**Kick-off: heavy-lift coaxial octocopter with sling hook**

Mountain transport contractors carry food, tools and building material to huts, masts and avalanche fences. A helicopter costs too much for loads of 100 kg. They want a battery-electric coaxial octocopter that lifts the load on a rope and drops it off by remote command. They repair in the field with hand tools and keep few spares.

**Volume:** 50 a year.

**Flying**
- Payload 100 kg on the rope.
- 5 minutes with full load; 30 minutes empty.
- After losing any one rotor or battery it must still land under control. It may drop the load.
- Works in light rain.

**Load release**
- Takes rope up to 12 mm thick.
- Stays shut without power. Opens within 1 s under full load.

**Size and handling**
- Turning rotors stay inside a 2.8 m square.
- With propellers off it fits a trailer bay of 1.8 x 1.8 x 0.7 m.
- Empty mass with batteries at most 85 kg, so that four people can lift it.
- One person changes the batteries without tools, and lifts no more than 10 kg at a time.
- Survives a straight-down landing at 2 g, without load, on one side only.

**Must fit**
- Customers' chargers serve 346 V nominal lithium-ion batteries.
- Each customer adds a tracker of 45 x 45 x 40 mm. It needs a dry place under a cover that radio passes through.

**Cost:** build cost under 45,000 euro, with no more than 15,000 euro of tooling for the whole product.

**Our shop:** we are a light-alloy fabrication and assembly shop. We have no qualified aluminium welder, and our printers take pieces up to 250 mm long.

The designer's answer:

**What the load asks for**

I allow 74 kg for the aircraft, so take-off mass is 174 kg. Each coaxial pair lifts 174 x 9.81 / 4 = 427 N, and each rotor about 213 N. After a fault the load is dropped, and four rotors carry 74 x 9.81 / 4 = 181 N each. On one skid at 2 g, each of two legs takes 74 x 9.81 x 2 / 2 = 726 N.

**Rotors and the 2.8 m square**

1. *Four coaxial pairs.* Eight 1,070 mm propellers in a flat ring, with 50 mm between tips, would need a square of about 3.8 m. Pairs on 1,450 mm centres span 2,520 mm. The price is power: a pair on one disc needs 5.9 kW of ideal power, where two separate rotors need 4.2 kW.
2. *Upper and lower rotors are separate subsystems.* Each has two batteries, one distribution board and one 24 V converter. Each set of four turns in alternating directions, so it can fly as a quadcopter.
3. *Direct drive.* A bought frameless outrunner kit (15 N·m rated, 28 N·m peak, 4.5 kW) sits in our own base and bell. A gearbox would be one more thing to service. Two 6003 bearings carry the shaft. The one at the foot is held both ways, because the lower motor hangs upside down. One motor design serves all eight places, which keeps spares few.
4. *Controllers on the arms.* Each has a finned sink on the beam's side, near its motor. Conduction loss at 20 A is about 3 x 20² x 0.020 = 24 W.

**A frame without welds**

5. *Pinwheel of four beams.* Each beam is one side of the centre square and runs on as an arm. With arms clamped in a hub, a 120 mm clamp would take 427 N x 0.68 m / 0.12 m = 2.4 kN. Here the beam reacts over 600 mm, with 484 N at its tail.
6. *Beam 60 x 40 x 2 mm in 6063-T6.* At the outermost corner bolt the moment is 427 N x 0.642 m = 274 N·m. With the 12 mm holes taken off, the section modulus is about 5,000 mm³, so the stress is 55 MPa in loaded hover. Steel beams of this size would add 10 kg and endanger the 85 kg limit.
7. *Corners bolted through sleeves.* Turned sleeves dowel the beams to 6 mm 7075 packers, and 2 mm gussets close the joint.
8. *Motor blocks 60.6 mm high.* A pair of milled 7075 blocks straddles each beam end. They stand 0.3 mm proud above and below, so the motors seat on machined faces and not on the tube.

**Batteries one person can lift**

9. *Four packs.* 346 V / 3.6 V gives 96 cells in series. One string of 5.0 Ah cells makes a pack of about 8.5 kg. Two larger packs would weigh 17 kg each.
10. *Pack fixing.* A foot slides 4 mm into a keyhole in the deck, and two thumb screws hold the outer edge.
11. *Cell holders in halves.* The holder is 297 mm long and the printers take 250 mm, so two halves are dovetailed together.

**Load path and release**

12. *Crossed bows under the frame.* The load goes from the eye bolt through two bows to hangers at the four corners, and never through the 2 mm deck. Each bow is a pair of 2 mm 7075 truss plates. Each end carries 245 N, which puts about 130 MPa in the plates where the bows are notched into each other.
13. *Toggle hook.* A motor that held the jaw directly would need 981 N x 13 mm = 12.8 N·m, and the gear motor peaks at 5.9 N·m. Instead, two links hold the jaw 7 degrees past dead centre against a stop pin. Without friction they carry 12.8 N·m / 14.3 mm = 890 N. Tripping takes 890 N x 12 mm x sin 7° = 1.3 N·m, or an estimated 2.3 N·m with friction, against 3 N·m rated.

**Landing gear and enclosures**

14. *Twin-plate arches.* Two 2 mm 7075 plates with printed spacers make each arch, with no welds or moulds. On one skid, the slotted section beside the post sees about 141 N·m / 572 mm³ = 250 MPa. The posts bear directly on the beams' undersides.
15. *Closed bay under the deck.* It holds the high-voltage boards, with sealed glands in its walls and a gasketed hatch below.
16. *Raised hood on the rear radio box.* Its 52 mm square roof takes the customer's tracker, and PETG lets radio through.

**Cables**

Power and light leads run inside the beams. Signal leads leave the beams for ducts on top and underneath. Phase leads run in the open from controller to motor. Battery leads drop through guides at the packs' socket ends.

**Making 50 a year on 15,000 euro of tooling**

- Beams and posts: sawn tube, drilled in jigs. Skids: bent tube.
- Arches, bows, gussets and hook plates: laser-cut 7075, with fitted holes reamed in jigs.
- Deck, bay and pack cases: laser-cut and folded 5052, which bends without cracking.
- Sleeves, shafts, bases and bells: turned. Motor blocks, hangers and heat sinks: milled.
- Spacers, saddles, covers and ducts: printed PETG or ASA. The saddles are printed on their side, so that the layers run round the beam.
- Cell links: blanked from copper strip. At 380 per aircraft, or 19,000 a year, a small die is justified.
- Bought: motor kits, propellers, cells, bearings, gear motor, avionics, shackle and eye bolt.

**Assembly and service**

1. Lay the beams on the lower packers, drop in the sleeves, then bolt upper packers, gussets and hangers.
2. Fit the deck with tower and autopilot, the distribution boards and the open bay.
3. Build the arches flat on their pegs, add posts and skids, and bolt the gear to the beams.
4. Fit the cradle, radio box, cameras and harness.
5. Clamp on the controllers, then add motor blocks, lights and bench-tested motors. Connect and cover the controllers.
6. Fit the hook, connect the leads through the hatch and close it.
7. Drop in the packs, push them inward, fasten and plug them. Propellers go on last.

Once its phase leads are unscrewed in the controller, a motor comes off with four screws, reached through the open sides of its blocks.

**Check against the brief**

- *100 kg payload:* to be tested. The budget is 15 A x 346 V = 5.2 kW into each controller. That puts the motor at about its 4.5 kW continuous rating in loaded hover, with no margin for heat. At 178 kg it needs 3.5% more, so torque and winding heat must be worked out, or a larger motor fitted.
- *5 minutes loaded:* to be tested. At 30 A per pack it uses 2.5 of 5.0 Ah.
- *30 minutes empty:* to be tested. Scaling hover current with mass to the power 1.5 gives 8.3 A per pack at 74 kg, but the summed pieces come nearer 78 kg, which draws 9.0 A. Cells of 4.2 Ah would then be flat after 28 minutes. The 5.0 Ah cells have the same size, mass and current ratings and last 5.0 / 9.0 x 60 = 33 minutes, which leaves 3 in reserve. They cost more.
- *Loss of a rotor or battery:* thrust suffices once the load is dropped (191 N a rotor at 78 kg, against 213 N in loaded hover); control to be tested. With a pack lost, its partner must give 60 A, which it can do for 10 s, but 62 A at 178 kg; the autopilot must shift the excess to the other four rotors.
- *Light rain:* to be tested. Motors are open, with enamelled windings and sealed bearings.
- *Rope 12 mm:* met, with only about 0.7 mm to spare between the shut jaw and the plates above it. *Shut without power:* met, by the toggle.
- *Release within 1 s:* 180° at 240°/s takes 0.75 s; to be tested under load.
- *2.8 m square:* met, 2,520 mm.
- *Trailer bay:* met, 1,601 x 1,601 x 615 mm in 1.8 x 1.8 x 0.7 m.
- *85 kg:* to be weighed, at 74 kg planned and about 78 kg summed from estimates, without lugs and sealant.
- *Battery change:* no tools, and about 8.5 kg each; met.
- *Field repair:* to be tried. Motors, controllers and beams are bolted; welded packs are swapped whole.
- *2 g on one skid:* to be tested. The 7075-T6 arch plates see 260 MPa at 78 kg and yield near 500 MPa, but the load also runs through printed feet, post blocks and saddles, whose stresses must be worked out first.
- *346 V chargers:* met on voltage. Charging stays open: the charger must also give the signals that close a pack's contactor, and an adapter for this isn't in the model yet.
- *Tracker:* met for room, with 3.5 mm to spare on each side. A metal-cased pack lies right above the hood, so reception is to be tested, as is dryness.
- *Build cost and tooling:* not costed; quotes must be summed against both limits before release. Laser-cut plates, printed spacers and one motor design serve them.

Weak spots still open: the hook has no hand release and needs one. Hanging straight, it clears flat ground by only 11 mm when shut, and its open jaw would touch; the legs must grow, for which the trailer leaves 85 mm. Printed spacers under bolts will creep, so those bolts need checking until metal sleeves take their preload.

design.py (build123d, millimetres) builds the pieces and their assembly, and ends with product, the parts list, where each made piece names the folder of its shop programs. Its other words: bodies: what moves as one, the first standing still; joins: how the copies of a body hold; joints: a tree, each at 0 in the pose drawn; after: joints that move first; holds_by: the pair that keeps a setting, or hand, or load; stops: copies that meet at the end of a range; loops: pins that close a linkage; cables: drawn only; order: each copy with the way it comes from, and how far; show: about six seconds of the product at work; slack: loose by nature, but captive; carries: the load of its use; yearly: how many are made in a year; spec: the ratings, loads, sizes and flows of such a product; drives: what moves each axis; tools: tool points with their payload; balances: it walks, flies, swims or balances. Part 1 of 4:

FILE: design.py
"""Heavy-lift coaxial octocopter with sling hook. x forward, y to port, z up."""

import math
from contextlib import contextmanager

from build123d import *


# Airframe: four beams in a pinwheel, each one side of the centre square and one arm
FRAME_TURN, BEAM_OFFSET, BEAM_Z = -28, 300, 480
BEAM_W, BEAM_H, BEAM_R = 40, 60, 2
BEAM_WALL = 2
SIDE, TOP = BEAM_W / 2, BEAM_H / 2
POD_X, BEAM_END, BEAM_TAIL = 980, 1015, SIDE - BEAM_OFFSET + 0.5
PLATE, THICK_PLATE = 2, 6
M3, M4, M5, M6, M10 = 3.4, 4.5, 5.5, 6.6, 10.5  # clearance holes
TAPPING_D, PILOT, PRESS, SLIP, CLINCH_HOLE = 2.9, 2.3, 0.03, 0.05, 4.2
PEG_D, PEG_L, PEG_HOLE = 3, 1.5, 3.3  # on printed blocks, into their plates

# Corner joint, about the crossing of two beams' centre lines
BOLT_NEAR, BOLT_FAR, CORNER_REACH, CORNER_STEM = 38, 68, 53, 83
CORNER_BOLTS = [(-BOLT_NEAR, 0), (0, BOLT_NEAR), (BOLT_NEAR, 0), (0, BOLT_FAR)]
NODE_TOP = TOP + THICK_PLATE
SLEEVE_HOLE, PACKER_HOLE, SLEEVE_L, SLEEVE_SPIGOT = 12, 10, BEAM_H - 0.4, 5.5
COVER_PLAN = [(-48, -SIDE), (-48, -27), (-8, -27), (26, -36), (53, -36), (60, -23), (60, -SIDE)]
FILLER_PLAN = [(SIDE, SIDE), (66, SIDE), (66, 27), (27, 27), (27, CORNER_STEM), (SIDE, CORNER_STEM)]
FILLER_R, COVER_H = 36, 2 * NODE_TOP - 0.5
COVER_SCREWS, FILLER_SCREWS = [(22, -27), (44, -28)], [(33, 28), (27, 44)]

# Cable ways in a beam: place along it, height or offset
POWER_IN, SIGNAL_IN, POWER_OUT, SIGNAL_OUT = (160, -10), (100, -10), (626, 0), (405, -8)
SMALL_PORT, LARGE_PORT, GROMMET_LIP = 16, 25, 1.5
RIVET_NUT_D, RIVET_NUT_L = 6, 11  # M4

# Landing gear
ARCH_X, ARCH_GAP, ARCH_BAND, ARCH_Z = 226, 44, 32, 279.5
ARCH_PATH = [(669, -17), (215, -34.5)]  # crown and knee: radius, degrees
LEG_PITCH, FOOT_REACH, CROWN_BOLTS = 87, 40, (42, 128)
SPACER_L, SPACER_W = 22, 24
ARCH_PEG, POST_PEG, BOW_PEG = 8, 13, 6  # to each side of the bolts
WEB_L, WEB_TAB, SMA_HOLE = 60, 6, 6.5  # SMA bulkhead
POST_D, POST_WALL, POST_FOOT, POST_BOLTS = 28, 1.5, 224, (231, 249)
SADDLE_W, SADDLE_OUT, SADDLE_LOW, SADDLE_TOP, SADDLE_BOLTS = 34, 26, -88, 37, (-80, -48)
SADDLE_SCREWS = (-10, 10)
SKID_D, SKID_WALL, SKID_R = 22, 2, 80
SKID_TAIL, SKID_NOSE = (-346, 23, 46), (383, 50, 108)  # start of the bend, its angle, the straight after it
FOOT_LUG = 9

# Load cradle: two bows, crossed under the middle of the frame
BOW_GAP, BOW_MID, BOW_TIP, BOW_PIN = 28, 19, 11, (402, 418)
LOW_BOW_Z, HIGH_BOW_Z, BOW_BELLY = 186, 214, (900, 12)
BOW_NODES, BOW_CHORD, BOW_SPACER_L, SEAT = (130, 270, 400), 3, 24, 44
HANGER_L, HANGER_W, HANGER_T, HANGER_TONGUE, TONGUE_L = 30, 72, 5, 34, 20
EYE_Z, EYE_R, EYE_WIRE = 143, 17.5, 11

# Motor, from the beam's face outward
BASE_R, FOOT_R, FOOT_H, DISH_Z, RIM_Z, RIM_WALL = 73, 45, 6, 9, 15, 2.5
SEAT_R, SEAT_Z, STACK_H, STEP = 44, 21, 23, 2
WELL_R, WELL_Z = (21.5, 41), 10
BASE_H = SEAT_Z + STACK_H
BASE_SCREWS, BASE_DOWELS = [(x, y) for x in (-9, 9) for y in (-33, 33)], [(0, -37), (0, 37)]
DOWEL_D, DOWEL_L, DOWEL_OUT, DOWEL_HOLE = 4, 10, 4, 4.3
VENT_R, VENT_W, VENT_ARC, VENTS = 58, 16, 28, 6
BEARING_D, BEARING_BORE, BEARING_W, BEARING_Z = 35, 17, 10, (7, 34)  # 6003-2RS C3
LAND_D, COLLAR_D, WASHER_T = 30, 22, 3
CLIP_GROOVE_D, CLIP_GROOVE_W, CIRCLIP_T, WAVE_H = 37, 1.6, 1.5, 2  # DIN 472 circlip 35, and the wave spring as fitted
SHAFT_D, SHAFT_START, FLANGE_D, FLANGE_Z, SPIGOT_D, SHAFT_END = 17.005, 7.3, 46, 50.5, 12, 92
STATOR_R, SLOTS, COIL_Z = 67, 36, (15, 50)
RING_R, RING_WALL, RING_Z, POLES, MAGNET_T = 74.5, 3, (19, 48), 42, 3.5
BELL_R, BELL_LIP, BELL_IN, BELL_ROOF, BELL_TOP, BELL_EDGE = 75, 44.5, 68, 57.5, 61, 1.5
BELL_VENTS, BELL_VENT_W, BELL_VENT_Z = 8, 32, 51
ADAPTER_D, ADAPTER_H, ADAPTER_SEAT, SCALLOP_W, HUB_PCD, CAP_D = 50, 21, 9, 10, 36, 46
BLOCK_L, BLOCK_D, BLOCK_POCKET, BLOCK_FLOOR, BLOCK_R, BLOCK_BOLTS = 38, 24, (32, 44), 4, 3.5, (-11, 11)
BLOCK_H = BEAM_H + 0.6  # the motors seat on the milled blocks, clear of the tube

# Propeller, 42 x 14 inch: radius, chord, thickness and blade angle of each section
PROP_HUB_D, PROP_HUB_H = 66, 18
BLADE = [(15, 50, 16, 0), (45, 50, 15, 5), (75, 62, 14, 16), (110, 85, 13, 21), (155, 100, 12, 20), (220, 101, 10, 16), (300, 93, 8, 12),
         (380, 79, 6, 10), (450, 61, 5, 9), (495, 45, 4, 8), (520, 33, 3, 7), (535, 18, 2, 7)]
PROP_ANGLES = [(0, 1), (-4, -2), (0, 0), (8, 5)]

# Speed controller on the beam's side: x along the beam, y up, z outward
SINK_X, SINK_L, SINK_W, SINK_H, SINK_R = 731, 78, 66, 28, 10
EAR_L, EAR_T, EAR_Y, CLAMP_Y = 12, 8, 43, 37.5
EAR_X = (SINK_L - EAR_L) / 2
GROOVES, GROOVE_W, GROOVE_PITCH, GROOVE_DEPTH, GROOVE_X, SCREW_LAND = 8, 3, 6, 8, 4.5, 10
BOARD_T = 1.6
ESC_L, ESC_W, ESC_Z, MODULE_H, MODULE_SCREW, DRIVER_HOLE = 176, 48, 3.8, 12, 26.5, 9
ESC_POWER, ESC_SIGNAL, ESC_PHASES, ESC_ROW = (-82, -12.5), (-83, 14), 82.5, 15
ESC_POSTS, BED_T, LUG_Z = [(-86, 3), (86, -22), (86, 22)], 1.4, ESC_Z + 8
CHANNEL_W, CHANNEL_H = 52, ESC_Z + BOARD_T + MODULE_H
SHELL_W, SHELL_H, SHELL_R, SHELL_WALL, SHELL_EAR = 62, 24, 9, 2.4, 6
GASKET_T, GASKET_GAP, GASKET_L, GASKET_W, GASKET_Y, PHASE_PORT = 1.5, 1, 57, 3, 26.5, 11  # foam, squeezed by a third
INNER_END, COLLAR_END, COLLAR_BOLT, OUTER_END, OUTER_BOLT = -125, -85, -91, 99, 93
DUCT_START, DUCT_END, DUCT_HALF, DUCT_TOP, DUCT_EDGE, DUCT_PEG, TIES = 368, SINK_X + INNER_END, 22, 45, 8, 6, (381, 493)

# Navigation light, from the beam's end outward
LIGHT_W, LIGHT_H, LIGHT_L, LIGHT_PLUG, LIGHT_SEAT, BEZEL_T = 50, 66, 35, 11, 4.4, 3
LENS_D, LENS_EYE, LIGHT_SCREW = 44, 40, 6
LIGHT_FLAT = 20  # keys the board in its seat
BEZEL_SCREWS = [(x, y) for x in (-19, 19) for y in (-27, 27)]

# Deck and bay
DECK_T, DECK_Z, DECK_LIP, DECK_PLAY, DECK_SLOT = 2, 491, 33, 1, (7, 5)
DECK_HALF = BEAM_OFFSET - SIDE - DECK_PLAY
DECK_SPANS = [(-213, -113), (-73, 243)]
DECK_SCREWS, DECK_SCREW_Y = (-195, -130, -55, 100, 228), -6
DECK_TOP = DECK_Z + DECK_T
BAY_SIDE, BAY_H, BAY_LIP, SKIN = 330, 44, 16, 1
BAY_Z = DECK_Z - BAY_H
BAY_SCREWS = [(x, -174) for x in (-120, 120)]
HATCH_SIDE, HATCH_OPENING, HATCH_SCREWS = 300, 276, [(x, -144) for x in (-144, -48, 48)]
LEAD_Y, AUX_PORT, SIGNAL_PORT, POWER_PORT, BAY_PORT_Z = -76, -32, 16, 66, 19  # along each wall
GLAND_D, GLAND_THREAD, GLAND_L, TRUNK_HOLE = 25, 8, 24, 30  # M25 x 1.5
BUS_L, BUS_W, BUS_T, BUS_Y, BUS_STAND = 270, 114, 2, 78, 12
BUS_SCREWS = [(x, y) for x in (-128, -3, 128) for y in (-50, 50)]
BUS_INLETS, BUS_OUTLETS, BUS_POLE, BUS_FEED = [(-112, 26), (-112, -26)], [(-32, y) for y in (39, 13, -39, -13)], 10, (-130, 0)
BUS_ROWS = {40: ["controller 1", "controller 2", "controller 3", "controller 4", "autopilot"], 0: ["converter", "tie", "diodes", "radio", "sensor"],
            -40: ["monitor 1", "monitor 2", "light 1", "light 2", "hook"]}
BUS_PLACES = {name: (20 + 23 * i, y) for y, row in BUS_ROWS.items() for i, name in enumerate(row)}
CONVERTER_X, CONVERTER_SIZE, CONVERTER_SCREW = -105, (89, 36, 9), 38
GUIDE_X, GUIDE_W, GUIDE_Y, GUIDE_H, GUIDE_CONE, GUIDE_SCREWS = 261, 28, (-210, -60), 27, 46, (-196, -122)
LEAD_DROP = (GUIDE_X - 6, LEAD_Y - 1)
TOWER_SIDE, TOWER_H, TOWER_EDGE, TOWER_BOSS, SHELF_Z, SHELL = 115, 78, 10, 44, 40, 2
CAP_SIDE, CAP_EDGE, CAP_Z, CAP_H, CAP_SCREW = 120, 11.5, 560, 55, 6
FOAM_T = 6  # under the autopilot

# Battery pack: 96 cells in series
PACK_L, PACK_W, PACK_H, PACK_AT, PAD_T = 303, 211, 82, (94.5, -168.5), 3
PACK_Z = DECK_TOP + PAD_T
LID_SKIRT, LID_LIP, TUB_H, TUB_PLAY = 62, 22, 36, 0.3
PACK_FOOT_AT, PACK_FOOT_D, PACK_FOOT_NECK, PACK_FOOT_L, PACK_SLIDE = (105, 85), 14, 8, 8.6, 4
THUMB_X, THUMB_OUT, CASE_SCREW_X, CASE_SCREW_Z = (-40, 40), 14, (-125, 125), 28
HANDLE_X, HANDLE_L, HANDLE_H, HANDLE_T, HANDLE_SCREW = 145, 120, 33, 9, 52
SOCKET_Y, SOCKET_Z, SOCKET_D = -75, 56, 20
CELL_D, CELL_H, CELL_PITCH, COLUMNS, ROWS, GRID_X = 21.6, 70.2, 23, 12, 8, -9  # 21700 power cells in their sleeves
HOLDER_L, HOLDER_W, HOLDER_FLOOR, TIE_L, TIE_D, LINER_T = 297.4, 205.4, 3, 60, 6, 0.5
HOLDER_H = HOLDER_FLOOR + (CELL_H - TIE_L) / 2
DOVETAIL, DOVETAIL_Y = (2.2, 3.8, 5), 98.9  # neck, head and length
LINK_W, LINK_T, MONITOR_Y, MONITOR_L = 10, 0.3, 94, 240
FUSE_X, FUSE_Y, FUSE_D, FUSE_L, FUSE_CUP_D, CONTACTOR_SIZE = 138, 46, 14.3, 51, 18.3, (15, 64, CELL_H)
CELL_Z = SKIN + LINER_T + HOLDER_FLOOR
FLOOR_PAD_T, LID_PAD_T, BURST_VENT, BURST_VENT_Z, MEMBRANE = 3, 6, (30, 6), 11, (38, 13, 0.3)

# Radio box, cameras and radar
RADIO_Z, RADIO_L, RADIO_W, RADIO_H, RADIO_BOSS, HOOD_H = 298, 90, 112, 64, 6, 52
RADIO_SCREWS = [(y, z) for y in (-50, 50) for z in (16, 44)]
RADIO_PLUGS, RADIO_PLUG_Z, COAX_AT, LOAD_CAMERA_X = (-6, 23), 38, (30, 32), -6
SWITCHES = [(32, -10), (32, 10)]  # one for each subsystem
CAMERA_X, CLIP_W, CLIP_T, CLIP_SCREW, CAMERA_Y, CAMERA_SCREW = 171, 50, 6, -22, -4, 12
RADAR_AT, RADAR_SIZE, RADAR_Z, RADAR_PLATE = (61, -161), (79, 108, 16), 193, 4
RADAR_SCREWS = [(x, y) for x in (-33, 33) for y in (-12, 12)]

# Cargo hook, about the middle of its disc
HOOK_TURN, HOOK_LEAN, HOOK_R, HOOK_PLATE, HOOK_GAP, HOOK_DROP = 25, 25, 52, 3, 12, 49
HOOK_FACE = HOOK_GAP / 2 + HOOK_PLATE
SHACKLE_R, SHACKLE_WIRE, SHACKLE_LEG, SHACKLE_PIN, SHACKLE_SLOT = 14.5, 7, 23, 8, (19, 13)
MOUTH, JAW_PIVOT, JAW_TAIL, CRANK_AT = (1, -20), (-6, -36), (-21, -41), (-18, -4)
JAW_T, HOOK_LINK_T, CRANK_THROW, CRANK_SHUT, CRANK_HUB, CRANK_BOSS, CRANK_TRAVEL = 5, 3, 12, -90, 7.5, 5, 90
CRANK_FLANK = math.degrees(math.acos((CRANK_HUB - CRANK_BOSS) / CRANK_THROW))
DOG_THROW, DOG_SHUT, DOG_LOST, DOG_HUB, DOG_SLOT = 10.5, 195, 90, 6.2, 5
PIN_D, STOP_D, PIVOT_D, MOTOR_SHAFT, MOTOR_FLAT, FLAT_TURN = 4, 6, 8, 8, 3, 33
BUSH_D, LINK_BUSH_D, LINK_EYE, LINK_WAIST = 10, 5.5, 4.5, 7  # seats for PTFE-lined bushes 8 x 10 and 4 x 5.5
MAGNET_D, MAGNET_SHUT = 4, 60
GEARBOX_D, GEARBOX_L, GEARBOX_PILOT, GEARBOX_PCD, GEARBOX_TURN, BOOT_D, BOOT_L, BOOT_Z = 36, 45, 22, 28, -15, 42, 34, -59
ROPE_D, ROPE_SEAT, JAW_BACK = 12, (7, -33), 18
CRANK_PIN = Vector(CRANK_AT) + Vector(CRANK_THROW, 0).rotate(Axis.Z, CRANK_SHUT)
STOP_AT = CRANK_PIN + Vector(CRANK_BOSS + STOP_D / 2, 0).rotate(Axis.Z, CRANK_SHUT + CRANK_FLANK)
HOOK_LINK = Vector(JAW_TAIL) - CRANK_PIN
HOOK_SCREWS, HOOK_COVER_SCREWS = [(-24, 38), (24, 38)], [(-45, -12), (-41, 18), (41, 18), (45, -12)]
GEARBOX_SCREWS = [tuple(Vector(CRANK_AT) + Vector(GEARBOX_PCD / 2, 0).rotate(Axis.Z, GEARBOX_TURN + 90 * i))[:2] for i in range(4)]
HOOK_COVER_H, HOOK_COVER_Y, HOOK_PLUG, HOOK_BOARD, HOOK_BOARD_SCREW, HOOK_BOARD_Z = 17, (-17, 26), (8, 4), (64, 32), 27, 3

UP = (Align.CENTER, Align.CENTER, Align.MIN)
DOWN = (Align.CENTER, Align.CENTER, Align.MAX)


def polar(radius, degrees):
    return radius * math.cos(math.radians(degrees)), radius * math.sin(math.radians(degrees))


def path_length(arcs):
    return sum(radius * math.radians(abs(sweep)) for radius, sweep in arcs)


def station(height, arcs, s):
    """The frame at distance s along a centre line that starts level at (0, height), runs through its arcs and goes straight on."""
    here, heading = Vector(0, height), 0
    for radius, sweep in arcs:
        run = min(s, radius * math.radians(abs(sweep)))
        turn = math.copysign(math.degrees(run / radius), sweep)
        here += Vector(polar(2 * radius * math.sin(run / radius / 2), heading + turn / 2))
        heading, s = heading + turn, s - run
    return Pos(here + Vector(polar(s, heading))) * Rot(0, 0, heading)


def spot(frame, x=0, y=0, z=0):
    return (frame * Pos(x, y, z)).position


def arch(s):
    return station(ARCH_Z, ARCH_PATH, s)


def bow_path(height):
    """The belly, and the arc that rises from it to the hanger's pin."""
    chord = Vector(BOW_PIN) - station(height, [BOW_BELLY], path_length([BOW_BELLY])).position
    half = math.degrees(math.atan2(chord.Y, chord.X)) - BOW_BELLY[1]
    return [BOW_BELLY, (chord.length / 2 / math.sin(math.radians(half)), 2 * half)]


def bow(height, s):
    return station(height, bow_path(height), s)


KNEE = path_length(ARCH_PATH)
LEG_BOLTS = [KNEE + i * LEG_PITCH for i in range(3)]
LEG_END = LEG_BOLTS[-1] + FOOT_REACH
SKID_Y, SKID_Z, _ = arch(LEG_END).position
WEB_FRAMES = [arch(s - LEG_PITCH / 2) for s in LEG_BOLTS]
POST_X, POST_Y, _ = Vector(-ARCH_X, -ARCH_X).rotate(Axis.Z, -FRAME_TURN) + Vector(0, BEAM_OFFSET)
DIAGONAL = FRAME_TURN + 45
HANGER_Z = BEAM_Z - NODE_TOP - PLATE
HANGER_BOLT = ((2 * BEAM_OFFSET - BOLT_NEAR) / math.sqrt(2) - BOW_PIN[0], BOLT_NEAR / math.sqrt(2))
THUMB_Y = BEAM_OFFSET + PACK_AT[1] - PACK_W / 2 - THUMB_OUT
RADIO_BOSSES = [(x * (RADIO_L / 2 - RADIO_BOSS), y * (RADIO_W / 2 - RADIO_BOSS)) for x in (-1, 1) for y in (-1, 1)]


# ---------------------------------------------------------------- shared sketches


def polygon(points, radius=0):
    """A polygon with rounded corners; a third number on a point is that corner's own radius."""
    with BuildSketch() as shape:
        with BuildLine():
            Polyline([tuple(p)[:2] for p in points], close=True)
        make_face()
        for p in points:
            if r := p[2] if isinstance(p, tuple) and len(p) > 2 else radius:
                fillet(shape.vertices().sort_by_distance(tuple(p)[:2])[0], r)
    face = shape.face()
    return face if face.normal_at().Z > 0 else -face


def turned(profile):
    """The section of a turned piece, from (radius, z) points."""
    return Plane.XZ * polygon(profile)


def both_sides(points):
    """A half outline and its mirror image about the y axis."""
    return [*points, *((-p[0], *p[1:]) for p in reversed(points))]


def quarters(*points):
    """Points repeated at each quarter turn about z."""
    return [Vector(p).rotate(Axis.Z, 90 * k) for k in range(4) for p in points]


def upstand(sheet, high, lip=0):
    """Section of a folded wall whose outer face is x = 0, with a lip turned outward; the inner radius is one thickness."""
    top = [(0, high - sheet, sheet), (lip, high - sheet), (lip, high), (-sheet, high, 2 * sheet)] if lip else [(0, high), (-sheet, high)]
    return polygon([(-3 * sheet, 0), (0, 0, 2 * sheet), *top, (-sheet, sheet, sheet), (-3 * sheet, sheet)])


def wall_plane(side, out, start):
    """Where a folded wall's section lies: side 0 looks to -y, the others follow anticlockwise; its normal runs back along the wall."""
    return Plane(Rot(0, 0, 90 * side) * Plane((start, -out, 0), x_dir=(0, -1, 0), z_dir=(-1, 0, 0)).location)


# ---------------------------------------------------------------- airframe

RIVET_NUTS = [  # mouth, direction
    *[((x, DECK_SCREW_Y, TOP), (0, 0, -1)) for x in DECK_SCREWS],
    *[((PACK_AT[0] + x, THUMB_Y, TOP), (0, 0, -1)) for x in THUMB_X],
    *[((POST_X, y, TOP), (0, 0, -1)) for y in SADDLE_SCREWS],
    ((CAMERA_X, -SIDE, CLIP_SCREW), (0, 1, 0)),
]
BEAM_HOLES = [  # mouth, direction, diameter, through both walls
    *[((x, 0, TOP), (0, 0, -1), SLEEVE_HOLE, True) for x in (BEAM_OFFSET - BOLT_NEAR, BEAM_OFFSET + BOLT_NEAR, BOLT_NEAR - BEAM_OFFSET, BOLT_FAR - BEAM_OFFSET)],
    *[(mouth, way, RIVET_NUT_D, False) for mouth, way in RIVET_NUTS],
    *[((x, SIDE, z), (0, -1, 0), LARGE_PORT, False) for x, z in (POWER_IN, SIGNAL_IN)],
    ((POWER_OUT[0], SIDE, POWER_OUT[1]), (0, -1, 0), LARGE_PORT, True),
    ((SIGNAL_OUT[0], SIGNAL_OUT[1], TOP), (0, 0, -1), SMALL_PORT, True),
    ((DUCT_START + DUCT_PEG, 0, TOP), (0, 0, -1), M5, True),
    *[((POD_X, SIDE, z), (0, -1, 0), M5, True) for z in BLOCK_BOLTS],
    *[((BEAM_END - LIGHT_SCREW, way * SIDE, 0), (0, -way, 0), M3, False) for way in (1, -1)],
]


def hole_depth(way, both):
    return (BEAM_H if way[2] else BEAM_W) + 1 if both else 2 * BEAM_WALL


def make_beam():
    with BuildPart() as beam:
        with BuildSketch(Plane.YZ.offset(BEAM_TAIL)):
            RectangleRounded(BEAM_W, BEAM_H, BEAM_R)
            Rectangle(BEAM_W - 2 * BEAM_WALL, BEAM_H - 2 * BEAM_WALL, mode=Mode.SUBTRACT)
        extrude(amount=BEAM_END - BEAM_TAIL)
        for mouth, way, d, both in BEAM_HOLES:
            with Locations(Plane(mouth, z_dir=way)):
                Cylinder(d / 2, hole_depth(way, both), align=UP, mode=Mode.SUBTRACT)
    return beam.part


SLEEVE_END = SLEEVE_L / 2 + SLEEVE_SPIGOT
SLEEVE_HALF = [((PACKER_HOLE - SLIP) / 2 - 0.5, SLEEVE_END), ((PACKER_HOLE - SLIP) / 2, SLEEVE_END - 0.5), ((PACKER_HOLE - SLIP) / 2, SLEEVE_L / 2),
               ((SLEEVE_HOLE - SLIP) / 2 - 0.3, SLEEVE_L / 2), ((SLEEVE_HOLE - SLIP) / 2, SLEEVE_L / 2 - 0.3)]


def make_sleeve():
    """Dowels the beam to both packers. Its body is shorter than the beam is high: the bolt clamps the beam, and cannot crush it"""
    with BuildPart() as sleeve:
        revolve(turned([(M6 / 2, 0), (M6 / 2, SLEEVE_END), *SLEEVE_HALF, (SLEEVE_HALF[-1][0], 0)]), Axis.Z)
        mirror(about=Plane.XY)
    return sleeve.part


def make_packer():
    """The tee that carries shear from one beam into the next"""
    with BuildPart() as packer:
        with BuildSketch():
            add(polygon(both_sides([(CORNER_REACH, -SIDE, 3), (CORNER_REACH, SIDE, 3), (SIDE, SIDE), (SIDE, CORNER_STEM, 3)])))
            SlotOverall(44, 18, mode=Mode.SUBTRACT)
            with Locations(CORNER_BOLTS):
                Circle(PACKER_HOLE / 2, mode=Mode.SUBTRACT)
        extrude(amount=THICK_PLATE)
    return packer.part


def make_gusset():
    with BuildPart() as gusset:
        with BuildSketch():
            add(polygon([(-CORNER_REACH, -28, 3), (-8, -28, 60), (26, -37, 30), (53, -37, 9), (61, -SIDE, 6), (54, 0, 20), (67, SIDE, 4), (67, 28, 2), (28, 28, FILLER_R),
                         (28, CORNER_STEM, 2), (-SIDE, CORNER_STEM, 3), (-SIDE, SIDE, 28), (-CORNER_REACH, SIDE, 3)]))
            with Locations(CORNER_BOLTS):
                Circle(M6 / 2, mode=Mode.SUBTRACT)
            with Locations(COVER_SCREWS + FILLER_SCREWS):
                Circle(M3 / 2, mode=Mode.SUBTRACT)
        extrude(amount=PLATE)
    return gusset.part


def make_corner_cover():
    with BuildPart() as cover:
        extrude(Plane.XY.offset(NODE_TOP) * polygon([(*p, r) for p, r in zip(COVER_PLAN, (0, 3, 60, 30, 9, 0, 0))]), amount=-COVER_H)
        with Locations([(x, y, NODE_TOP) for x, y in COVER_SCREWS]):
            Hole(PILOT / 2, 12)
    return cover.part


def make_corner_filler():
    with BuildPart() as filler:
        extrude(Plane.XY.offset(NODE_TOP) * polygon([(*p, r) for p, r in zip(FILLER_PLAN, (0, 0, 2, FILLER_R, 2, 0))]), amount=-COVER_H)
        with Locations([(x, y, NODE_TOP) for x, y in FILLER_SCREWS]):
            Hole(PILOT / 2, 12)
    return filler.part


DECK_PORTS = [Vector(), *quarters(LEAD_DROP)]
DECK_STANDOFFS = [(way * x, way * (y - BUS_Y)) for way in (1, -1) for x, y in BUS_SCREWS]
CONVERTER_HOLES = [(x, 0) for x in (-CONVERTER_SCREW, CONVERTER_SCREW)]


def make_deck():
    """Hangs between the beams by its slotted lips and carries the packs."""
    high, flat = BEAM_Z + TOP + DECK_T - DECK_Z, 2 * (DECK_HALF - 2 * DECK_T)
    with BuildPart() as deck:
        with BuildSketch():
            RectangleRounded(flat, flat, 30)
        extrude(amount=DECK_T)
        for side in range(4):
            for start, end in DECK_SPANS:
                extrude(wall_plane(side, DECK_HALF, end) * upstand(DECK_T, high, DECK_LIP), amount=end - start)
        with BuildSketch():
            with Locations(DECK_PORTS):
                Circle(LARGE_PORT / 2)
            for side in range(4):
                with Locations(Rot(0, 0, 90 * side)):
                    with Locations(Vector(PACK_AT) + PACK_FOOT_AT - (0, PACK_SLIDE)):  # keyhole for the pack's foot
                        Circle(PACK_FOOT_D / 2 + 0.5)
                        with Locations((0, PACK_SLIDE / 2)):
                            SlotCenterToCenter(PACK_SLIDE, PACK_FOOT_NECK + 1, rotation=90)
                    with Locations([(x, -224) for x in (5, 95, 185)]):
                        RectangleRounded(72, 56, 10)
            with Locations(quarters(*BAY_SCREWS), DECK_STANDOFFS):
                Circle(CLINCH_HOLE / 2)  # M3 clinch nuts and standoffs
            with Locations(quarters((TOWER_BOSS, TOWER_BOSS), *[(GUIDE_X, y) for y in GUIDE_SCREWS]), [(way * CONVERTER_X + x, y) for way in (1, -1) for x, y in CONVERTER_HOLES]):
                Circle(M3 / 2)
        extrude(amount=DECK_T, mode=Mode.SUBTRACT)
        with BuildSketch(Plane.XY.offset(high)):
            with PolarLocations(0, 4):
                with Locations([(x, DECK_SCREW_Y - BEAM_OFFSET) for x in DECK_SCREWS]):
                    SlotOverall(*DECK_SLOT, rotation=90)
                with Locations([(PACK_AT[0] + x, THUMB_Y - BEAM_OFFSET) for x in THUMB_X]):
                    Circle(M6 / 2)
        extrude(amount=-DECK_T, mode=Mode.SUBTRACT)
    return deck.part


def make_bay():
    """Closes the high-voltage boards in under the deck"""
    half, flat = BAY_SIDE / 2, BAY_SIDE - 4 * SKIN
    with BuildPart() as bay:
        Box(flat, flat, SKIN, align=UP)
        for side in range(4):
            extrude(wall_plane(side, half, flat / 2) * upstand(SKIN, BAY_H, BAY_LIP), amount=flat)
            with BuildSketch(Plane(Rot(0, 0, 90 * side) * Plane.XZ.offset(half).location)):
                with Locations([(x, BAY_PORT_Z) for x in (LEAD_Y, AUX_PORT, SIGNAL_PORT, POWER_PORT)]):
                    Circle(GLAND_D / 2 + 0.25)
            extrude(amount=-SKIN, mode=Mode.SUBTRACT)
        with Locations(quarters(*[(x, y, BAY_H) for x, y in BAY_SCREWS])):
            Hole(M3 / 2, SKIN)
        with BuildSketch():
            RectangleRounded(HATCH_OPENING, HATCH_OPENING, 3)
            with Locations(quarters(*HATCH_SCREWS)):
                Circle(CLINCH_HOLE / 2)  # M3 clinch nuts
        extrude(amount=SKIN, mode=Mode.SUBTRACT)
    return bay.part


def hatch_outline():
    with BuildSketch() as outline:
        RectangleRounded(HATCH_SIDE, HATCH_SIDE, 6)
        with Locations(quarters(*HATCH_SCREWS)):
            Circle(M3 / 2, mode=Mode.SUBTRACT)
    return outline.face()


def make_hatch():
    """Opens the bay from below to every terminal, socket and fuse"""
    with BuildPart() as hatch:
        extrude(hatch_outline(), amount=SKIN)
    return hatch.part


def make_hatch_gasket():
    """Closed-cell foam"""
    with BuildPart() as gasket:
        with BuildSketch():
            add(hatch_outline())
            RectangleRounded(HATCH_OPENING, HATCH_OPENING, 3, mode=Mode.SUBTRACT)
        extrude(amount=GASKET_T)
    return gasket.part


def make_lead_guide():
    """Covers the gap at a pack's socket end and takes the pack's lead down through the deck."""
    start, end = GUIDE_Y
    with BuildPart() as guide:
        extrude(Plane.XZ.offset(-end) * polygon([(-GUIDE_W / 2, 0), (GUIDE_W / 2, 0), (GUIDE_W / 2, GUIDE_H - 6, 3), (-GUIDE_W / 2, GUIDE_H, 2)]), amount=end - start)
        with BuildSketch(Plane((0, LEAD_Y - 6, GUIDE_H - 8))):
            RectangleRounded(GUIDE_W - 1, 42, 4)
        with BuildSketch(Plane((0, LEAD_Y - 8, GUIDE_CONE))):
            RectangleRounded(GUIDE_W - 8, 20, 4)
        loft()
        with Locations((-2, LEAD_Y - 4, 0)):
            Box(GUIDE_W - 8, 26, GUIDE_H - 9, align=UP, mode=Mode.SUBTRACT)
        with Locations(Plane((0, LEAD_Y, 14), z_dir=(0, -0.4, 0.9))):
            Cylinder(8, GUIDE_CONE, align=UP, mode=Mode.SUBTRACT)
        with Locations((LEAD_DROP[0] - GUIDE_X, LEAD_DROP[1])):
            Cylinder(TRUNK_HOLE / 2, GROMMET_LIP + 0.5, align=UP, mode=Mode.SUBTRACT)
        with Locations((0, sum(GUIDE_SCREWS) / 2, 0)):
            Box(GUIDE_W - 6, 58, GUIDE_H - 9, align=UP, mode=Mode.SUBTRACT)
        with Locations([(0, y, 0) for y in GUIDE_SCREWS]):
            Cylinder(PILOT / 2, 12, align=UP, mode=Mode.SUBTRACT)
    return guide.part


def octagon(side, edge):
    return polygon([tuple(p)[:2] for p in quarters((side / 2, side / 2 - edge), (side / 2 - edge, side / 2))], 2)


def make_tower():
    """Stands between the four packs and houses the autopilot"""
    bosses = quarters((TOWER_BOSS, TOWER_BOSS))
    with BuildPart() as tower:
        extrude(octagon(TOWER_SIDE, TOWER_EDGE), amount=TOWER_H)
        extrude(Plane.XY.offset(SHELL) * octagon(TOWER_SIDE - 2 * SHELL, TOWER_EDGE - 1), amount=TOWER_H, mode=Mode.SUBTRACT)
        with Locations(bosses):
            Cylinder(5, SHELF_Z, align=UP)
            Cylinder(PILOT / 2, SHELF_Z, align=UP, mode=Mode.SUBTRACT)
        Hole(TRUNK_HOLE / 2)
        with Locations([(way * (TOWER_SIDE / 2 - SHELL - 1), 0, TOWER_H) for way in (1, -1)]):
            Box(4, 10, TOWER_H, align=DOWN)
        with Locations(Plane.YZ * Pos(0, CAP_Z + CAP_SCREW - DECK_TOP)):
            Cylinder(PILOT / 2, CAP_SIDE, mode=Mode.SUBTRACT)
    return tower.part


def make_shelf():
    """Carries the autopilot on its foam"""
    with BuildPart() as shelf:
        with BuildSketch():
            add(octagon(TOWER_SIDE - 12, 4))
            with Locations((0, 38), (0, -38)):
                SlotOverall(64, 16, mode=Mode.SUBTRACT)
            with Locations(quarters((TOWER_BOSS, TOWER_BOSS))):
                Circle(M3 / 2, mode=Mode.SUBTRACT)
        extrude(amount=PLATE)
    return shelf.part


def make_top_cap():
    with BuildPart() as cap:
        extrude(octagon(CAP_SIDE, CAP_EDGE), amount=CAP_H)
        chamfer(cap.faces().sort_by(Axis.Z)[-1].edges(), 1.5)
        extrude(octagon(TOWER_SIDE + 0.6, TOWER_EDGE), amount=CAP_H - SHELL, mode=Mode.SUBTRACT)
        with Locations(Plane.YZ * Pos(0, CAP_SCREW)):
            Cylinder(M3 / 2, CAP_SIDE, mode=Mode.SUBTRACT)
    return cap.part


# ---------------------------------------------------------------- landing gear


def make_arch_plate():
    crown, half = path_length(ARCH_PATH[:1]), ARCH_BAND / 2
    end = LEG_END - 22
    with BuildPart() as plate:
        with BuildSketch():
            with BuildLine():
                for y in (half, -half):
                    ThreePointArc(*(spot(arch(s), 0, y) for s in (0, crown / 2, crown)))
                    ThreePointArc(*(spot(arch(s), 0, y) for s in (crown, (crown + KNEE) / 2, KNEE)))
                    Line(spot(arch(KNEE), 0, y), spot(arch(end), 0, y))
                ThreePointArc(spot(arch(end), 0, half), spot(arch(end), half), spot(arch(end), 0, -half))
                Line((0, ARCH_Z - half), (0, ARCH_Z + half))
            make_face()
            with Locations((ARCH_X, sum(POST_BOLTS) / 2)):
                RectangleRounded(38, 38, 3)
            with Locations((SKID_Y, SKID_Z)):
                Circle(SKID_D / 2, mode=Mode.SUBTRACT)
            with Locations([arch(s) for s in (*CROWN_BOLTS, *LEG_BOLTS)], [Pos(ARCH_X, z) for z in POST_BOLTS]):
                Circle(M4 / 2, mode=Mode.SUBTRACT)
            with Locations([arch(s) for s in (*CROWN_BOLTS, *LEG_BOLTS)]), GridLocations(0, 2 * ARCH_PEG, 1, 2):
                Circle(PEG_HOLE / 2, mode=Mode.SUBTRACT)
            with Locations((ARCH_X, sum(POST_BOLTS) / 2)), GridLocations(2 * POST_PEG, 0, 2, 1):
                Circle(PEG_HOLE / 2, mode=Mode.SUBTRACT)
            with Locations(WEB_FRAMES):
                SlotOverall(42, 10, mode=Mode.SUBTRACT)
                with GridLocations(WEB_L - WEB_TAB, 0, 2, 1):
                    Rectangle(WEB_TAB + 0.4, PLATE + 0.3, mode=Mode.SUBTRACT)
            with Locations(arch(sum(CROWN_BOLTS) / 2), arch(CROWN_BOLTS[1] + 43)):
                with GridLocations(0, 13, 1, 2):
                    SlotOverall(54, 5, mode=Mode.SUBTRACT)
            mirror(about=Plane.YZ)
            with Locations(arch(0)), GridLocations(0, 13, 1, 2):
                SlotOverall(54, 5, mode=Mode.SUBTRACT)
        extrude(amount=PLATE)
    return plate.part


def make_leg_web():
    half, waist = ARCH_GAP / 2, 7.5
    with BuildPart() as web:
        with BuildSketch() as outline:
            Rectangle(WEB_L, ARCH_GAP + 2 * PLATE)
            with BuildLine():
                Polyline((WEB_TAB - WEB_L / 2, half), (WEB_TAB - WEB_L / 2, half + PLATE), (WEB_L / 2 - WEB_TAB, half + PLATE), (WEB_L / 2 - WEB_TAB, half))
                Line((WEB_L / 2 - WEB_TAB, half), (WEB_L / 2 - WEB_TAB - 2, half))
                Line((WEB_TAB - WEB_L / 2, half), (WEB_TAB + 2 - WEB_L / 2, half))
                ThreePointArc((WEB_TAB + 2 - WEB_L / 2, half), (0, waist), (WEB_L / 2 - WEB_TAB - 2, half))
            flank = make_face(mode=Mode.SUBTRACT)
            mirror(flank, Plane.XZ, mode=Mode.SUBTRACT)
            chamfer([corner for corner in outline.vertices() if abs(corner.Y) > half + 1], 0.8)  # leads the tabs into their slots
            for way in (1, -1):
                add(polygon([(way * 5, 0, 3), (way * (WEB_L / 2 - 3), -17, 1.5), (way * (WEB_L / 2 - 3), 17, 1.5)]), mode=Mode.SUBTRACT)
            Circle(SMA_HOLE / 2, mode=Mode.SUBTRACT)
        extrude(amount=PLATE / 2, both=True)
    return web.part


def make_pegs(face, reach):
    """A pair that stands on this face, places a block on its plate and keeps it from turning"""
    with BuildPart() as pegs:
        with Locations([face * Pos(0, way * reach) for way in (1, -1)]):
            Cylinder(PEG_D / 2, PEG_L, align=DOWN)
    return pegs.part


def make_spacer(length, width, gap, peg):
    """A block that is bolted between two plates."""
    pegs = make_pegs(Pos(0, 0, -gap / 2), peg)
    with BuildPart() as spacer:
        with BuildSketch():
            RectangleRounded(length, width, 3)
            Circle(M4 / 2, mode=Mode.SUBTRACT)
        extrude(amount=gap / 2, both=True)
        add(pegs)
    return spacer.part


def make_arch_spacer():
    return make_spacer(SPACER_L, SPACER_W, ARCH_GAP, ARCH_PEG)


def make_foot():
    """About the skid's axis; x points outward, y up."""
    leg = Pos(-SKID_Y, -SKID_Z) * arch(LEG_BOLTS[-1])
    lug, pegs = SKID_D / 2 + FOOT_LUG, make_pegs(leg * Pos(0, 0, -ARCH_GAP / 2), ARCH_PEG)
    with BuildPart() as foot:
        with BuildSketch():
            with Locations(leg * Pos((FOOT_REACH - SPACER_L / 2) / 2 - 2, 0)):
                RectangleRounded(FOOT_REACH + SPACER_L / 2 - 4, SPACER_W, 3)
            add(polygon([(-lug, -7, 1), (-4, -7), (-4, 14), (-lug, 14)]))
            Circle(SKID_D / 2, mode=Mode.SUBTRACT)
            Rectangle(SKID_D, 2 * SKID_D, align=(Align.MIN, Align.CENTER), mode=Mode.SUBTRACT)
            with Locations(leg):
                Circle(M4 / 2, mode=Mode.SUBTRACT)
        extrude(amount=ARCH_GAP / 2, both=True)
        with Locations(Plane.YZ):
            Cylinder(M4 / 2, 2 * lug, mode=Mode.SUBTRACT)
        add(pegs)
    return foot.part


def make_post_block():
    """z = 0 is the floor that the post stands on."""
    socket, pegs = 36, make_pegs(Pos(-ARCH_GAP / 2, 0, sum(POST_BOLTS) / 2 - POST_FOOT) * Rot(0, 90, 0), POST_PEG)
    with BuildPart() as block:
        with BuildSketch(Plane.XY.offset(socket)):
            RectangleRounded(ARCH_GAP, 36, 2)
        extrude(amount=-socket - 3)
        with Locations((0, 0, socket)):
            CounterSinkHole(POST_D / 2 + 0.25, POST_D / 2 + 1.25, socket, 90)
        with Locations([Plane.YZ * Pos(0, z - POST_FOOT) for z in POST_BOLTS]):
            Cylinder(M4 / 2, ARCH_GAP, mode=Mode.SUBTRACT)
        add(pegs)
    return block.part


POST_L = BEAM_Z - TOP - POST_FOOT


def make_post(turn):
    """The upper holes lie square to the beam, the lower ones square to the arch; turn is the angle between them."""
    with BuildPart() as post:
        Cylinder(POST_D / 2, POST_L, align=UP)
        Cylinder(POST_D / 2 - POST_WALL, POST_L, align=UP, mode=Mode.SUBTRACT)
        with Locations([Plane.YZ * Pos(0, z - POST_FOOT) for z in POST_BOLTS], [Rot(0, 0, turn) * Plane.YZ.location * Pos(0, BEAM_Z + z - POST_FOOT) for z in SADDLE_BOLTS]):
            Cylinder(M4 / 2, POST_D + 2, mode=Mode.SUBTRACT)
    return post.part


POST_TURNS = (FRAME_TURN + 90, FRAME_TURN)


def make_side_post():
    return make_post(POST_TURNS[0])


def make_end_post():
    return make_post(POST_TURNS[1])


def make_saddle():
    """Hooks over the beam from outside and takes the post's head."""
    with BuildPart() as saddle:
        extrude(Plane.YZ * polygon([(-SADDLE_OUT, SADDLE_LOW), (SIDE, SADDLE_LOW), (SIDE, -TOP - 0.5), (-SIDE, -TOP - 0.5), (-SIDE, TOP), (SIDE, TOP), (SIDE, SADDLE_TOP),
                                    (-SADDLE_OUT, SADDLE_TOP, 3)]), amount=SADDLE_W / 2, both=True)
        with Locations(Plane((0, POST_Y, SADDLE_LOW), z_dir=(0, 0, -1))):
            CounterSinkHole(POST_D / 2 + 0.25, POST_D / 2 + 1.25, -TOP - SADDLE_LOW, 90)
        with Locations([(0, y, SADDLE_TOP) for y in SADDLE_SCREWS]):
            Hole(M4 / 2, SADDLE_TOP - TOP)
        with Locations([Plane.XZ * Pos(0, z) for z in SADDLE_BOLTS]):
            Cylinder(M4 / 2, 2 * SADDLE_OUT, mode=Mode.SUBTRACT)
    return saddle.part


def make_cheek():
    """A pair straddles the beam and takes the post's side loads."""
    with BuildPart() as cheek:
        with BuildSketch():
            add(polygon(both_sides([(SADDLE_W / 2 - 1, SADDLE_LOW), (SADDLE_W / 2 - 1, TOP + 3)]), 3))
            with Locations([(0, z) for z in SADDLE_BOLTS]):
                Circle(M4 / 2, mode=Mode.SUBTRACT)
        extrude(amount=PLATE / 2, both=True)
    return cheek.part


def skid_end(end, run=None):
    """The frame on an upturned end, run past its bend, with z pointing out of the tube."""
    x, angle, straight = end
    way, (reach, rise) = math.copysign(1, x), polar(straight if run is None else run, angle)
    sine, cosine = polar(1, angle)[::-1]
    return Plane((x + way * (SKID_R * sine + reach), 0, SKID_R * (1 - cosine) + rise), x_dir=(0, 1, 0), z_dir=(way * cosine, 0, sine))


def make_skid():
    with BuildPart() as skid:
        with BuildLine() as path:
            Line((SKID_TAIL[0], 0, 0), (SKID_NOSE[0], 0, 0))
            for end in (SKID_TAIL, SKID_NOSE):
                TangentArc((end[0], 0, 0), skid_end(end, 0).origin, tangent=(end[0], 0, 0))
                Line(skid_end(end, 0).origin, skid_end(end).origin)
        with BuildSketch(skid_end(SKID_TAIL)):
            Circle(SKID_D / 2)
            Circle(SKID_D / 2 - SKID_WALL, mode=Mode.SUBTRACT)
        sweep(path=path.wire())
        with Locations([Plane.XZ * Pos(x, 0) for x in (-ARCH_X, ARCH_X)]):
            Cylinder(M4 / 2, SKID_D + 2, mode=Mode.SUBTRACT)
    return skid.part


def make_skid_cap():
    with BuildPart() as cap:
        Cylinder(SKID_D / 2 + 1, 5, align=UP)
        chamfer(cap.edges().sort_by(Axis.Z)[-1], 1.5)
        Cylinder(SKID_D / 2 - SKID_WALL - 0.25, 12, align=DOWN)
        chamfer(cap.edges().sort_by(Axis.Z)[0], 1)
    return cap.part


# ---------------------------------------------------------------- load cradle

BOW_LAP = (LOW_BOW_Z - HIGH_BOW_Z) / 2 + BOW_MID


def make_bow_plate(height, notch_side):
    """A Warren truss that tapers from the middle to the hanger pins; it is notched for the other bow on notch_side."""
    belly, length = path_length([BOW_BELLY]), path_length(bow_path(height))
    edge = lambda s, side, inset=0: spot(bow(height, s), 0, side * (BOW_MID + (BOW_TIP - BOW_MID) * s / length - inset))
    with BuildPart() as plate:
        with BuildSketch():
            with BuildLine():
                for side in (1, -1):
                    inner = TangentArc(edge(0, side), edge(belly, side), tangent=(1, 0))
                    TangentArc(inner @ 1, edge(length, side), tangent=inner % 1)
                ThreePointArc(edge(length, 1), spot(bow(height, length), BOW_TIP), edge(length, -1))
                Line(edge(0, 1), edge(0, -1))
            make_face()
            for start, end, count in ((SEAT / 2 + 4, BOW_NODES[0], 3), (*BOW_NODES[:2], 5), (*BOW_NODES[1:], 5)):
                step = (end - start - 12) / (count + 1)
                for i in range(count):
                    s, side = start + 6 + (i + 1) * step, (-1) ** i
                    add(polygon([edge(s - step + 4, side, BOW_CHORD + 3), edge(s + step - 4, side, BOW_CHORD + 3), edge(s, -side, BOW_CHORD + 2)], 2), mode=Mode.SUBTRACT)
            with Locations([bow(height, s) for s in BOW_NODES]):
                Circle(M4 / 2, mode=Mode.SUBTRACT)
                with GridLocations(0, 2 * BOW_PEG, 1, 2):
                    Circle(PEG_HOLE / 2, mode=Mode.SUBTRACT)
            with Locations(BOW_PIN):
                Circle(M5 / 2, mode=Mode.SUBTRACT)
            mirror(about=Plane.YZ)
            with Locations((0, height)):
                Rectangle(SEAT + 4, 2 * BOW_MID)
            with Locations((0, height + BOW_MID + 1)):
                Rectangle(SEAT + 4, 2, mode=Mode.SUBTRACT)
            with Locations((0, height + notch_side * BOW_MID)), GridLocations(BOW_GAP + PLATE, 0, 2, 1):
                Rectangle(PLATE + 0.3, 2 * BOW_LAP, mode=Mode.SUBTRACT)
        extrude(amount=PLATE)
    return plate.part


def make_low_bow_plate():
    return make_bow_plate(LOW_BOW_Z, 1)


def make_high_bow_plate():
    return make_bow_plate(HIGH_BOW_Z, -1)


def make_bow_spacer():
    return make_spacer(BOW_SPACER_L, 18, BOW_GAP, BOW_PEG)


CORE_H, CORE_R = HIGH_BOW_Z - LOW_BOW_Z + 2 * BOW_MID, BOW_GAP / 2 - 0.2
CORE_PROFILE = [(CORE_R - 0.8, 0), (CORE_R, 0.8), (CORE_R, CORE_H - 0.8), (CORE_R - 0.8, CORE_H)]


def make_cradle_core():
    """Stands in the cell between the four bow plates, as high as both bows, and takes the eye bolt's preload"""
    with BuildPart() as core:
        revolve(turned([(M10 / 2, 0), *CORE_PROFILE, (M10 / 2, CORE_H)]), Axis.Z)
    return core.part


def make_seat_plate(thickness):
    with BuildPart() as plate:
        with BuildSketch():
            RectangleRounded(SEAT, SEAT, 4)
            Circle(M10 / 2, mode=Mode.SUBTRACT)
        extrude(amount=thickness)
    return plate.part


def make_load_plate():
    return make_seat_plate(THICK_PLATE)


def make_eye_plate():
    return make_seat_plate(PLATE)

def make_hanger():
    """Hangs under a corner gusset; z = 0 is its bearing face and the tongue points up."""
    with BuildPart() as hanger:
        with BuildSketch():
            RectangleRounded(HANGER_L, HANGER_W, 5)
            with Locations([(HANGER_BOLT[0], way * HANGER_BOLT[1]) for way in (1, -1)]):
                Circle(M6 / 2, mode=Mode.SUBTRACT)
        extrude(amount=HANGER_T)
        with BuildSketch():
            RectangleRounded(TONGUE_L, BOW_GAP, 3)
        extrude(amount=HANGER_TONGUE)
        with Locations(Plane.XZ * Pos(0, HANGER_Z - BOW_PIN[1])):
            Cylinder(M5 / 2, BOW_GAP, mode=Mode.SUBTRACT)
    return hanger.part


def make_eye_bolt():
    """M10 grade 8 lifting eye; z = 0 is its collar's face."""
    centre = EYE_Z - (LOW_BOW_Z - BOW_MID - PLATE)
    with BuildPart() as eye:
        with Locations(Plane.XZ * Pos(0, centre)):
            Torus(EYE_R, EYE_WIRE / 2)
        split(bisect_by=Plane.XY.offset(-1), keep=Keep.BOTTOM)
        Cylinder(14, 6, align=DOWN)
        Cylinder(5, 90, align=UP)
    return eye.part


def make_shackle():
    """About the centre of its bow; the pin lies along y."""
    with BuildPart() as shackle:
        with BuildLine(Plane.YZ) as path:
            Line((-SHACKLE_R, SHACKLE_LEG - 6), (-SHACKLE_R, 0))
            CenterArc((0, 0), SHACKLE_R, 180, 180)
            Line((SHACKLE_R, 0), (SHACKLE_R, SHACKLE_LEG - 6))
        with BuildSketch(Plane((0, -SHACKLE_R, SHACKLE_LEG - 6))):
            Circle(SHACKLE_WIRE / 2)
        sweep(path=path.wire())
        with Locations([Plane.XZ * Pos(0, SHACKLE_LEG, z) for z in (-SHACKLE_R, SHACKLE_R)]):
            Cylinder(SHACKLE_PIN, SHACKLE_WIRE + 1)
        with Locations(Plane.XZ * Pos(0, SHACKLE_LEG, -SHACKLE_R)):
            Cylinder(SHACKLE_PIN / 2, SHACKLE_WIRE + 1, mode=Mode.SUBTRACT)
        with Locations(Plane.XZ * Pos(0, SHACKLE_LEG, SHACKLE_R)):
            Cylinder(SHACKLE_PIN / 2 + 0.2, SHACKLE_WIRE + 1, mode=Mode.SUBTRACT)
    return shackle.part


SHACKLE_W = 2 * SHACKLE_R + SHACKLE_WIRE + 1


def make_shackle_pin():
    with BuildPart() as pin:
        with BuildSketch():
            RegularPolygon(6.5, 6, major_radius=False)
        extrude(amount=5)
        Cylinder(SHACKLE_PIN / 2, SHACKLE_W, align=DOWN)
    return pin.part


# ---------------------------------------------------------------- rotor drive


LOWER_SEAT, UPPER_SEAT = BEARING_Z[0] + BEARING_W, BEARING_Z[1]
BASE_OUTSIDE = [(FOOT_R - 0.5, 0), (FOOT_R, 0.5), (FOOT_R, FOOT_H), (BASE_R - 1, FOOT_H), (BASE_R, FOOT_H + 1), (BASE_R, RIM_Z), (SEAT_R + STEP, RIM_Z),
                (SEAT_R + STEP, SEAT_Z), (SEAT_R - 0.02, SEAT_Z), (SEAT_R - 0.02, BASE_H - 0.8), (SEAT_R - 0.8, BASE_H)]
FIXED_R, FLOATING_R = (BEARING_D - 0.02) / 2, (BEARING_D + 0.02) / 2  # the bearing at the foot locates the shaft; the other slides
BASE_INSIDE = [(FLOATING_R + 0.6, BASE_H), (FLOATING_R, BASE_H - 0.6), (FLOATING_R, UPPER_SEAT - WAVE_H), (LAND_D / 2, UPPER_SEAT - WAVE_H),
               (LAND_D / 2, LOWER_SEAT), (FIXED_R, LOWER_SEAT), (FIXED_R, 0.6), (FIXED_R + 0.6, 0)]
VENT_ANGLES = [360 / VENTS * (i + 0.5) for i in range(VENTS)]


def make_motor_base():
    with BuildPart() as base:
        revolve(turned(BASE_OUTSIDE + BASE_INSIDE), Axis.Z)
        for floor, (inner, outer) in ((WELL_Z, WELL_R), (DISH_Z, (SEAT_R + STEP, BASE_R - RIM_WALL))):
            with BuildSketch(Plane.XY.offset(floor)):
                Circle(outer)
                Circle(inner, mode=Mode.SUBTRACT)
            extrude(amount=BASE_H, mode=Mode.SUBTRACT)
        with BuildSketch():
            for angle in VENT_ANGLES:
                SlotArc(Edge.make_three_point_arc(*(polar(VENT_R, angle + a * VENT_ARC / 2) for a in (-1, 0, 1))), VENT_W)
        extrude(amount=DISH_Z, mode=Mode.SUBTRACT)
        with Locations((0, 0, BEARING_Z[0])):
            Cylinder(CLIP_GROOVE_D / 2, CLIP_GROOVE_W, align=DOWN, mode=Mode.SUBTRACT)
        for places, d in ((BASE_SCREWS, 5), (BASE_DOWELS, DOWEL_D - PRESS)):
            with Locations(places):
                Hole(d / 2, WELL_Z)
    return base.part


def make_circlip():
    """As it sits in its groove; the lugs are left off"""
    with BuildPart() as clip:
        with BuildSketch():
            Circle(CLIP_GROOVE_D / 2)
            Circle(LAND_D / 2, mode=Mode.SUBTRACT)
            Rectangle(CLIP_GROOVE_D, 6, align=(Align.MIN, Align.CENTER), mode=Mode.SUBTRACT)
        extrude(amount=-CIRCLIP_T)
    return clip.part


def make_wave_spring():
    return make_ring(BEARING_D - 0.5, LAND_D - 1, WAVE_H)


def make_stator():
    """Laminated core with its 36 coils"""
    with BuildPart() as stator:
        with BuildSketch(Plane.XY.offset(SEAT_Z)):
            Circle(SEAT_R + 5)
            with PolarLocations((SEAT_R + STATOR_R) / 2, SLOTS):
                Rectangle(STATOR_R - SEAT_R - 0.2, 5)
            Circle(SEAT_R, mode=Mode.SUBTRACT)
        extrude(amount=STACK_H)
        with BuildSketch([Plane(Rot(0, 0, 360 * i / SLOTS) * Plane.YZ.offset(SEAT_R + 6).location) for i in range(SLOTS)]):
            with Locations((0, sum(COIL_Z) / 2)):
                SlotOverall(COIL_Z[1] - COIL_Z[0], 8.4, rotation=90)
        extrude(amount=STATOR_R - SEAT_R - 8)
    return stator.part


def make_magnet_ring():
    with BuildPart() as ring:
        with BuildSketch(Plane.XY.offset(RING_Z[0])):
            Circle(RING_R)
            Circle(RING_R - RING_WALL, mode=Mode.SUBTRACT)
        extrude(amount=RING_Z[1] - RING_Z[0])
        with BuildSketch(Plane.XY.offset(SEAT_Z)):
            with PolarLocations(RING_R - RING_WALL - MAGNET_T / 2 + 0.25, POLES):
                Rectangle(MAGNET_T + 0.5, 8.5)
        extrude(amount=STACK_H)
    return ring.part


SPIGOT_R = RING_R - RING_WALL - 0.03
BELL_OUTSIDE = [(SPIGOT_R - 0.5, BELL_LIP), (SPIGOT_R, BELL_LIP + 0.5), (SPIGOT_R, RING_Z[1]), (BELL_R, RING_Z[1]), (BELL_R, BELL_TOP - BELL_EDGE), (BELL_R - BELL_EDGE, BELL_TOP)]
BELL_INSIDE = [(SPIGOT_D / 2, BELL_TOP), (SPIGOT_D / 2, BELL_ROOF), (BELL_IN, BELL_ROOF), (BELL_IN, BELL_LIP)]
HUB_ANGLES = [45 + 90 * i for i in range(4)]
HUB_SCREWS = [polar(HUB_PCD / 2, angle) for angle in HUB_ANGLES]
PROP_SCREWS = [polar(HUB_PCD / 2, 90 * i) for i in range(4)]


def make_bell():
    with BuildPart() as bell:
        revolve(turned(BELL_OUTSIDE + BELL_INSIDE), Axis.Z)
        with BuildSketch(Plane.XY.offset(BELL_VENT_Z)):
            with PolarLocations(BELL_IN + 3, BELL_VENTS):
                Rectangle(14, BELL_VENT_W)
        extrude(amount=BELL_LIP - BELL_VENT_Z, mode=Mode.SUBTRACT)
        with Locations(HUB_SCREWS):
            Hole(M4 / 2)
    return bell.part


SHAFT_PROFILE = [(SHAFT_D / 2 - 0.6, SHAFT_START), (SHAFT_D / 2, SHAFT_START + 0.6), (SHAFT_D / 2, BASE_H), (COLLAR_D / 2, BASE_H), (COLLAR_D / 2, FLANGE_Z),
                 (FLANGE_D / 2, FLANGE_Z), (FLANGE_D / 2, BELL_ROOF), (SPIGOT_D / 2 - 0.02, BELL_ROOF), (SPIGOT_D / 2 - 0.02, SHAFT_END - 0.8), (SPIGOT_D / 2 - 0.8, SHAFT_END)]
END_THREAD = 13


def make_shaft():
    """Its spigot centres bell, adapter and propeller"""
    with BuildPart() as shaft:
        revolve(turned([(0, SHAFT_START), *SHAFT_PROFILE, (0, SHAFT_END)]), Axis.Z)
        with Locations(HUB_SCREWS):
            Hole(4 / 2)
        with Locations((0, 0, SHAFT_START)):
            Cylinder(5 / 2, END_THREAD, align=UP, mode=Mode.SUBTRACT)
            Cylinder(4.2 / 2, END_THREAD + 3, align=UP, mode=Mode.SUBTRACT)
    return shaft.part


def make_ring(outside, bore, length):
    with BuildPart() as ring:
        Cylinder(outside / 2, length, align=UP)
        Hole(bore / 2)
    return ring.part


SPACER_BORE = 17.5


def make_bearing_spacer():
    """Between the inner rings"""
    return make_ring(COLLAR_D, SPACER_BORE, UPPER_SEAT - LOWER_SEAT)


def make_end_washer():
    """Clamps the inner rings against the shaft's collar"""
    return make_ring(COLLAR_D, M5, WASHER_T)


ADAPTER_PROFILE = [(ADAPTER_D / 2 - 0.5, 0), (ADAPTER_D / 2, 0.5), (ADAPTER_D / 2, ADAPTER_H - 0.5), (ADAPTER_D / 2 - 0.5, ADAPTER_H)]


def make_adapter():
    with BuildPart() as adapter:
        revolve(turned([(SPIGOT_D / 2, 0), *ADAPTER_PROFILE, (SPIGOT_D / 2, ADAPTER_H)]), Axis.Z)
        with BuildSketch(Plane.XY.offset(ADAPTER_SEAT)):
            with PolarLocations(ADAPTER_D / 2, len(HUB_SCREWS), HUB_ANGLES[0]):
                SlotCenterToCenter(ADAPTER_D - HUB_PCD, SCALLOP_W)
        extrude(amount=ADAPTER_H, mode=Mode.SUBTRACT)
        with Locations(HUB_SCREWS):
            Hole(M4 / 2)
        with Locations(PROP_SCREWS):
            Hole(5 / 2)
    return adapter.part


def aerofoil(radius, chord, thickness, angle, hand):
    """A cambered section, round at the root, that leads toward hand * y."""
    sharp = min(max((radius - BLADE[1][0]) / 60, 0), 1)
    points = []
    for i in range(14):
        along, across = polar(1, 360 * i / 14)
        y = chord * (along / 2 - 0.07 * sharp)
        z = thickness / 2 * across * (1 + 0.55 * sharp * along) + 0.03 * sharp * chord * (0.6 - along ** 2)
        p = Vector(radius, y, z).rotate(Axis.X, angle)
        points.append((p.X, hand * p.Y, p.Z))
    return Face(Wire(Edge.make_spline(points, periodic=True, parameters=list(range(15)))))


def make_propeller(hand):
    """hand 1 turns anticlockwise, seen from above; the hub has a 12 mm pilot and four M5 on a 36 mm circle."""
    with BuildPart() as propeller:
        blade = loft([aerofoil(*row, hand) for row in BLADE])
        add(blade, rotation=(0, 0, 180))
        Cylinder(PROP_HUB_D / 2, PROP_HUB_H, rotation=(0, 0, 90))
        with BuildSketch():
            Circle(SPIGOT_D / 2)
            with Locations(PROP_SCREWS):
                Circle(M5 / 2)
        extrude(amount=PROP_HUB_H, both=True, mode=Mode.SUBTRACT)
    return propeller.part


def make_prop_cap():
    with BuildPart() as cap:
        with BuildSketch():
            Circle(CAP_D / 2)
            Circle(SPIGOT_D / 2, mode=Mode.SUBTRACT)
            with Locations(PROP_SCREWS):
                Circle(M5 / 2, mode=Mode.SUBTRACT)
        extrude(amount=PLATE)
    return cap.part


BLOCK_FLANGE = (BLOCK_H - BLOCK_POCKET[1]) / 2
FLANGE_HOLES = [(x, y - SIDE, d) for places, d in ((BASE_SCREWS, M5), (BASE_DOWELS, DOWEL_HOLE)) for x, y in places if y > 0]
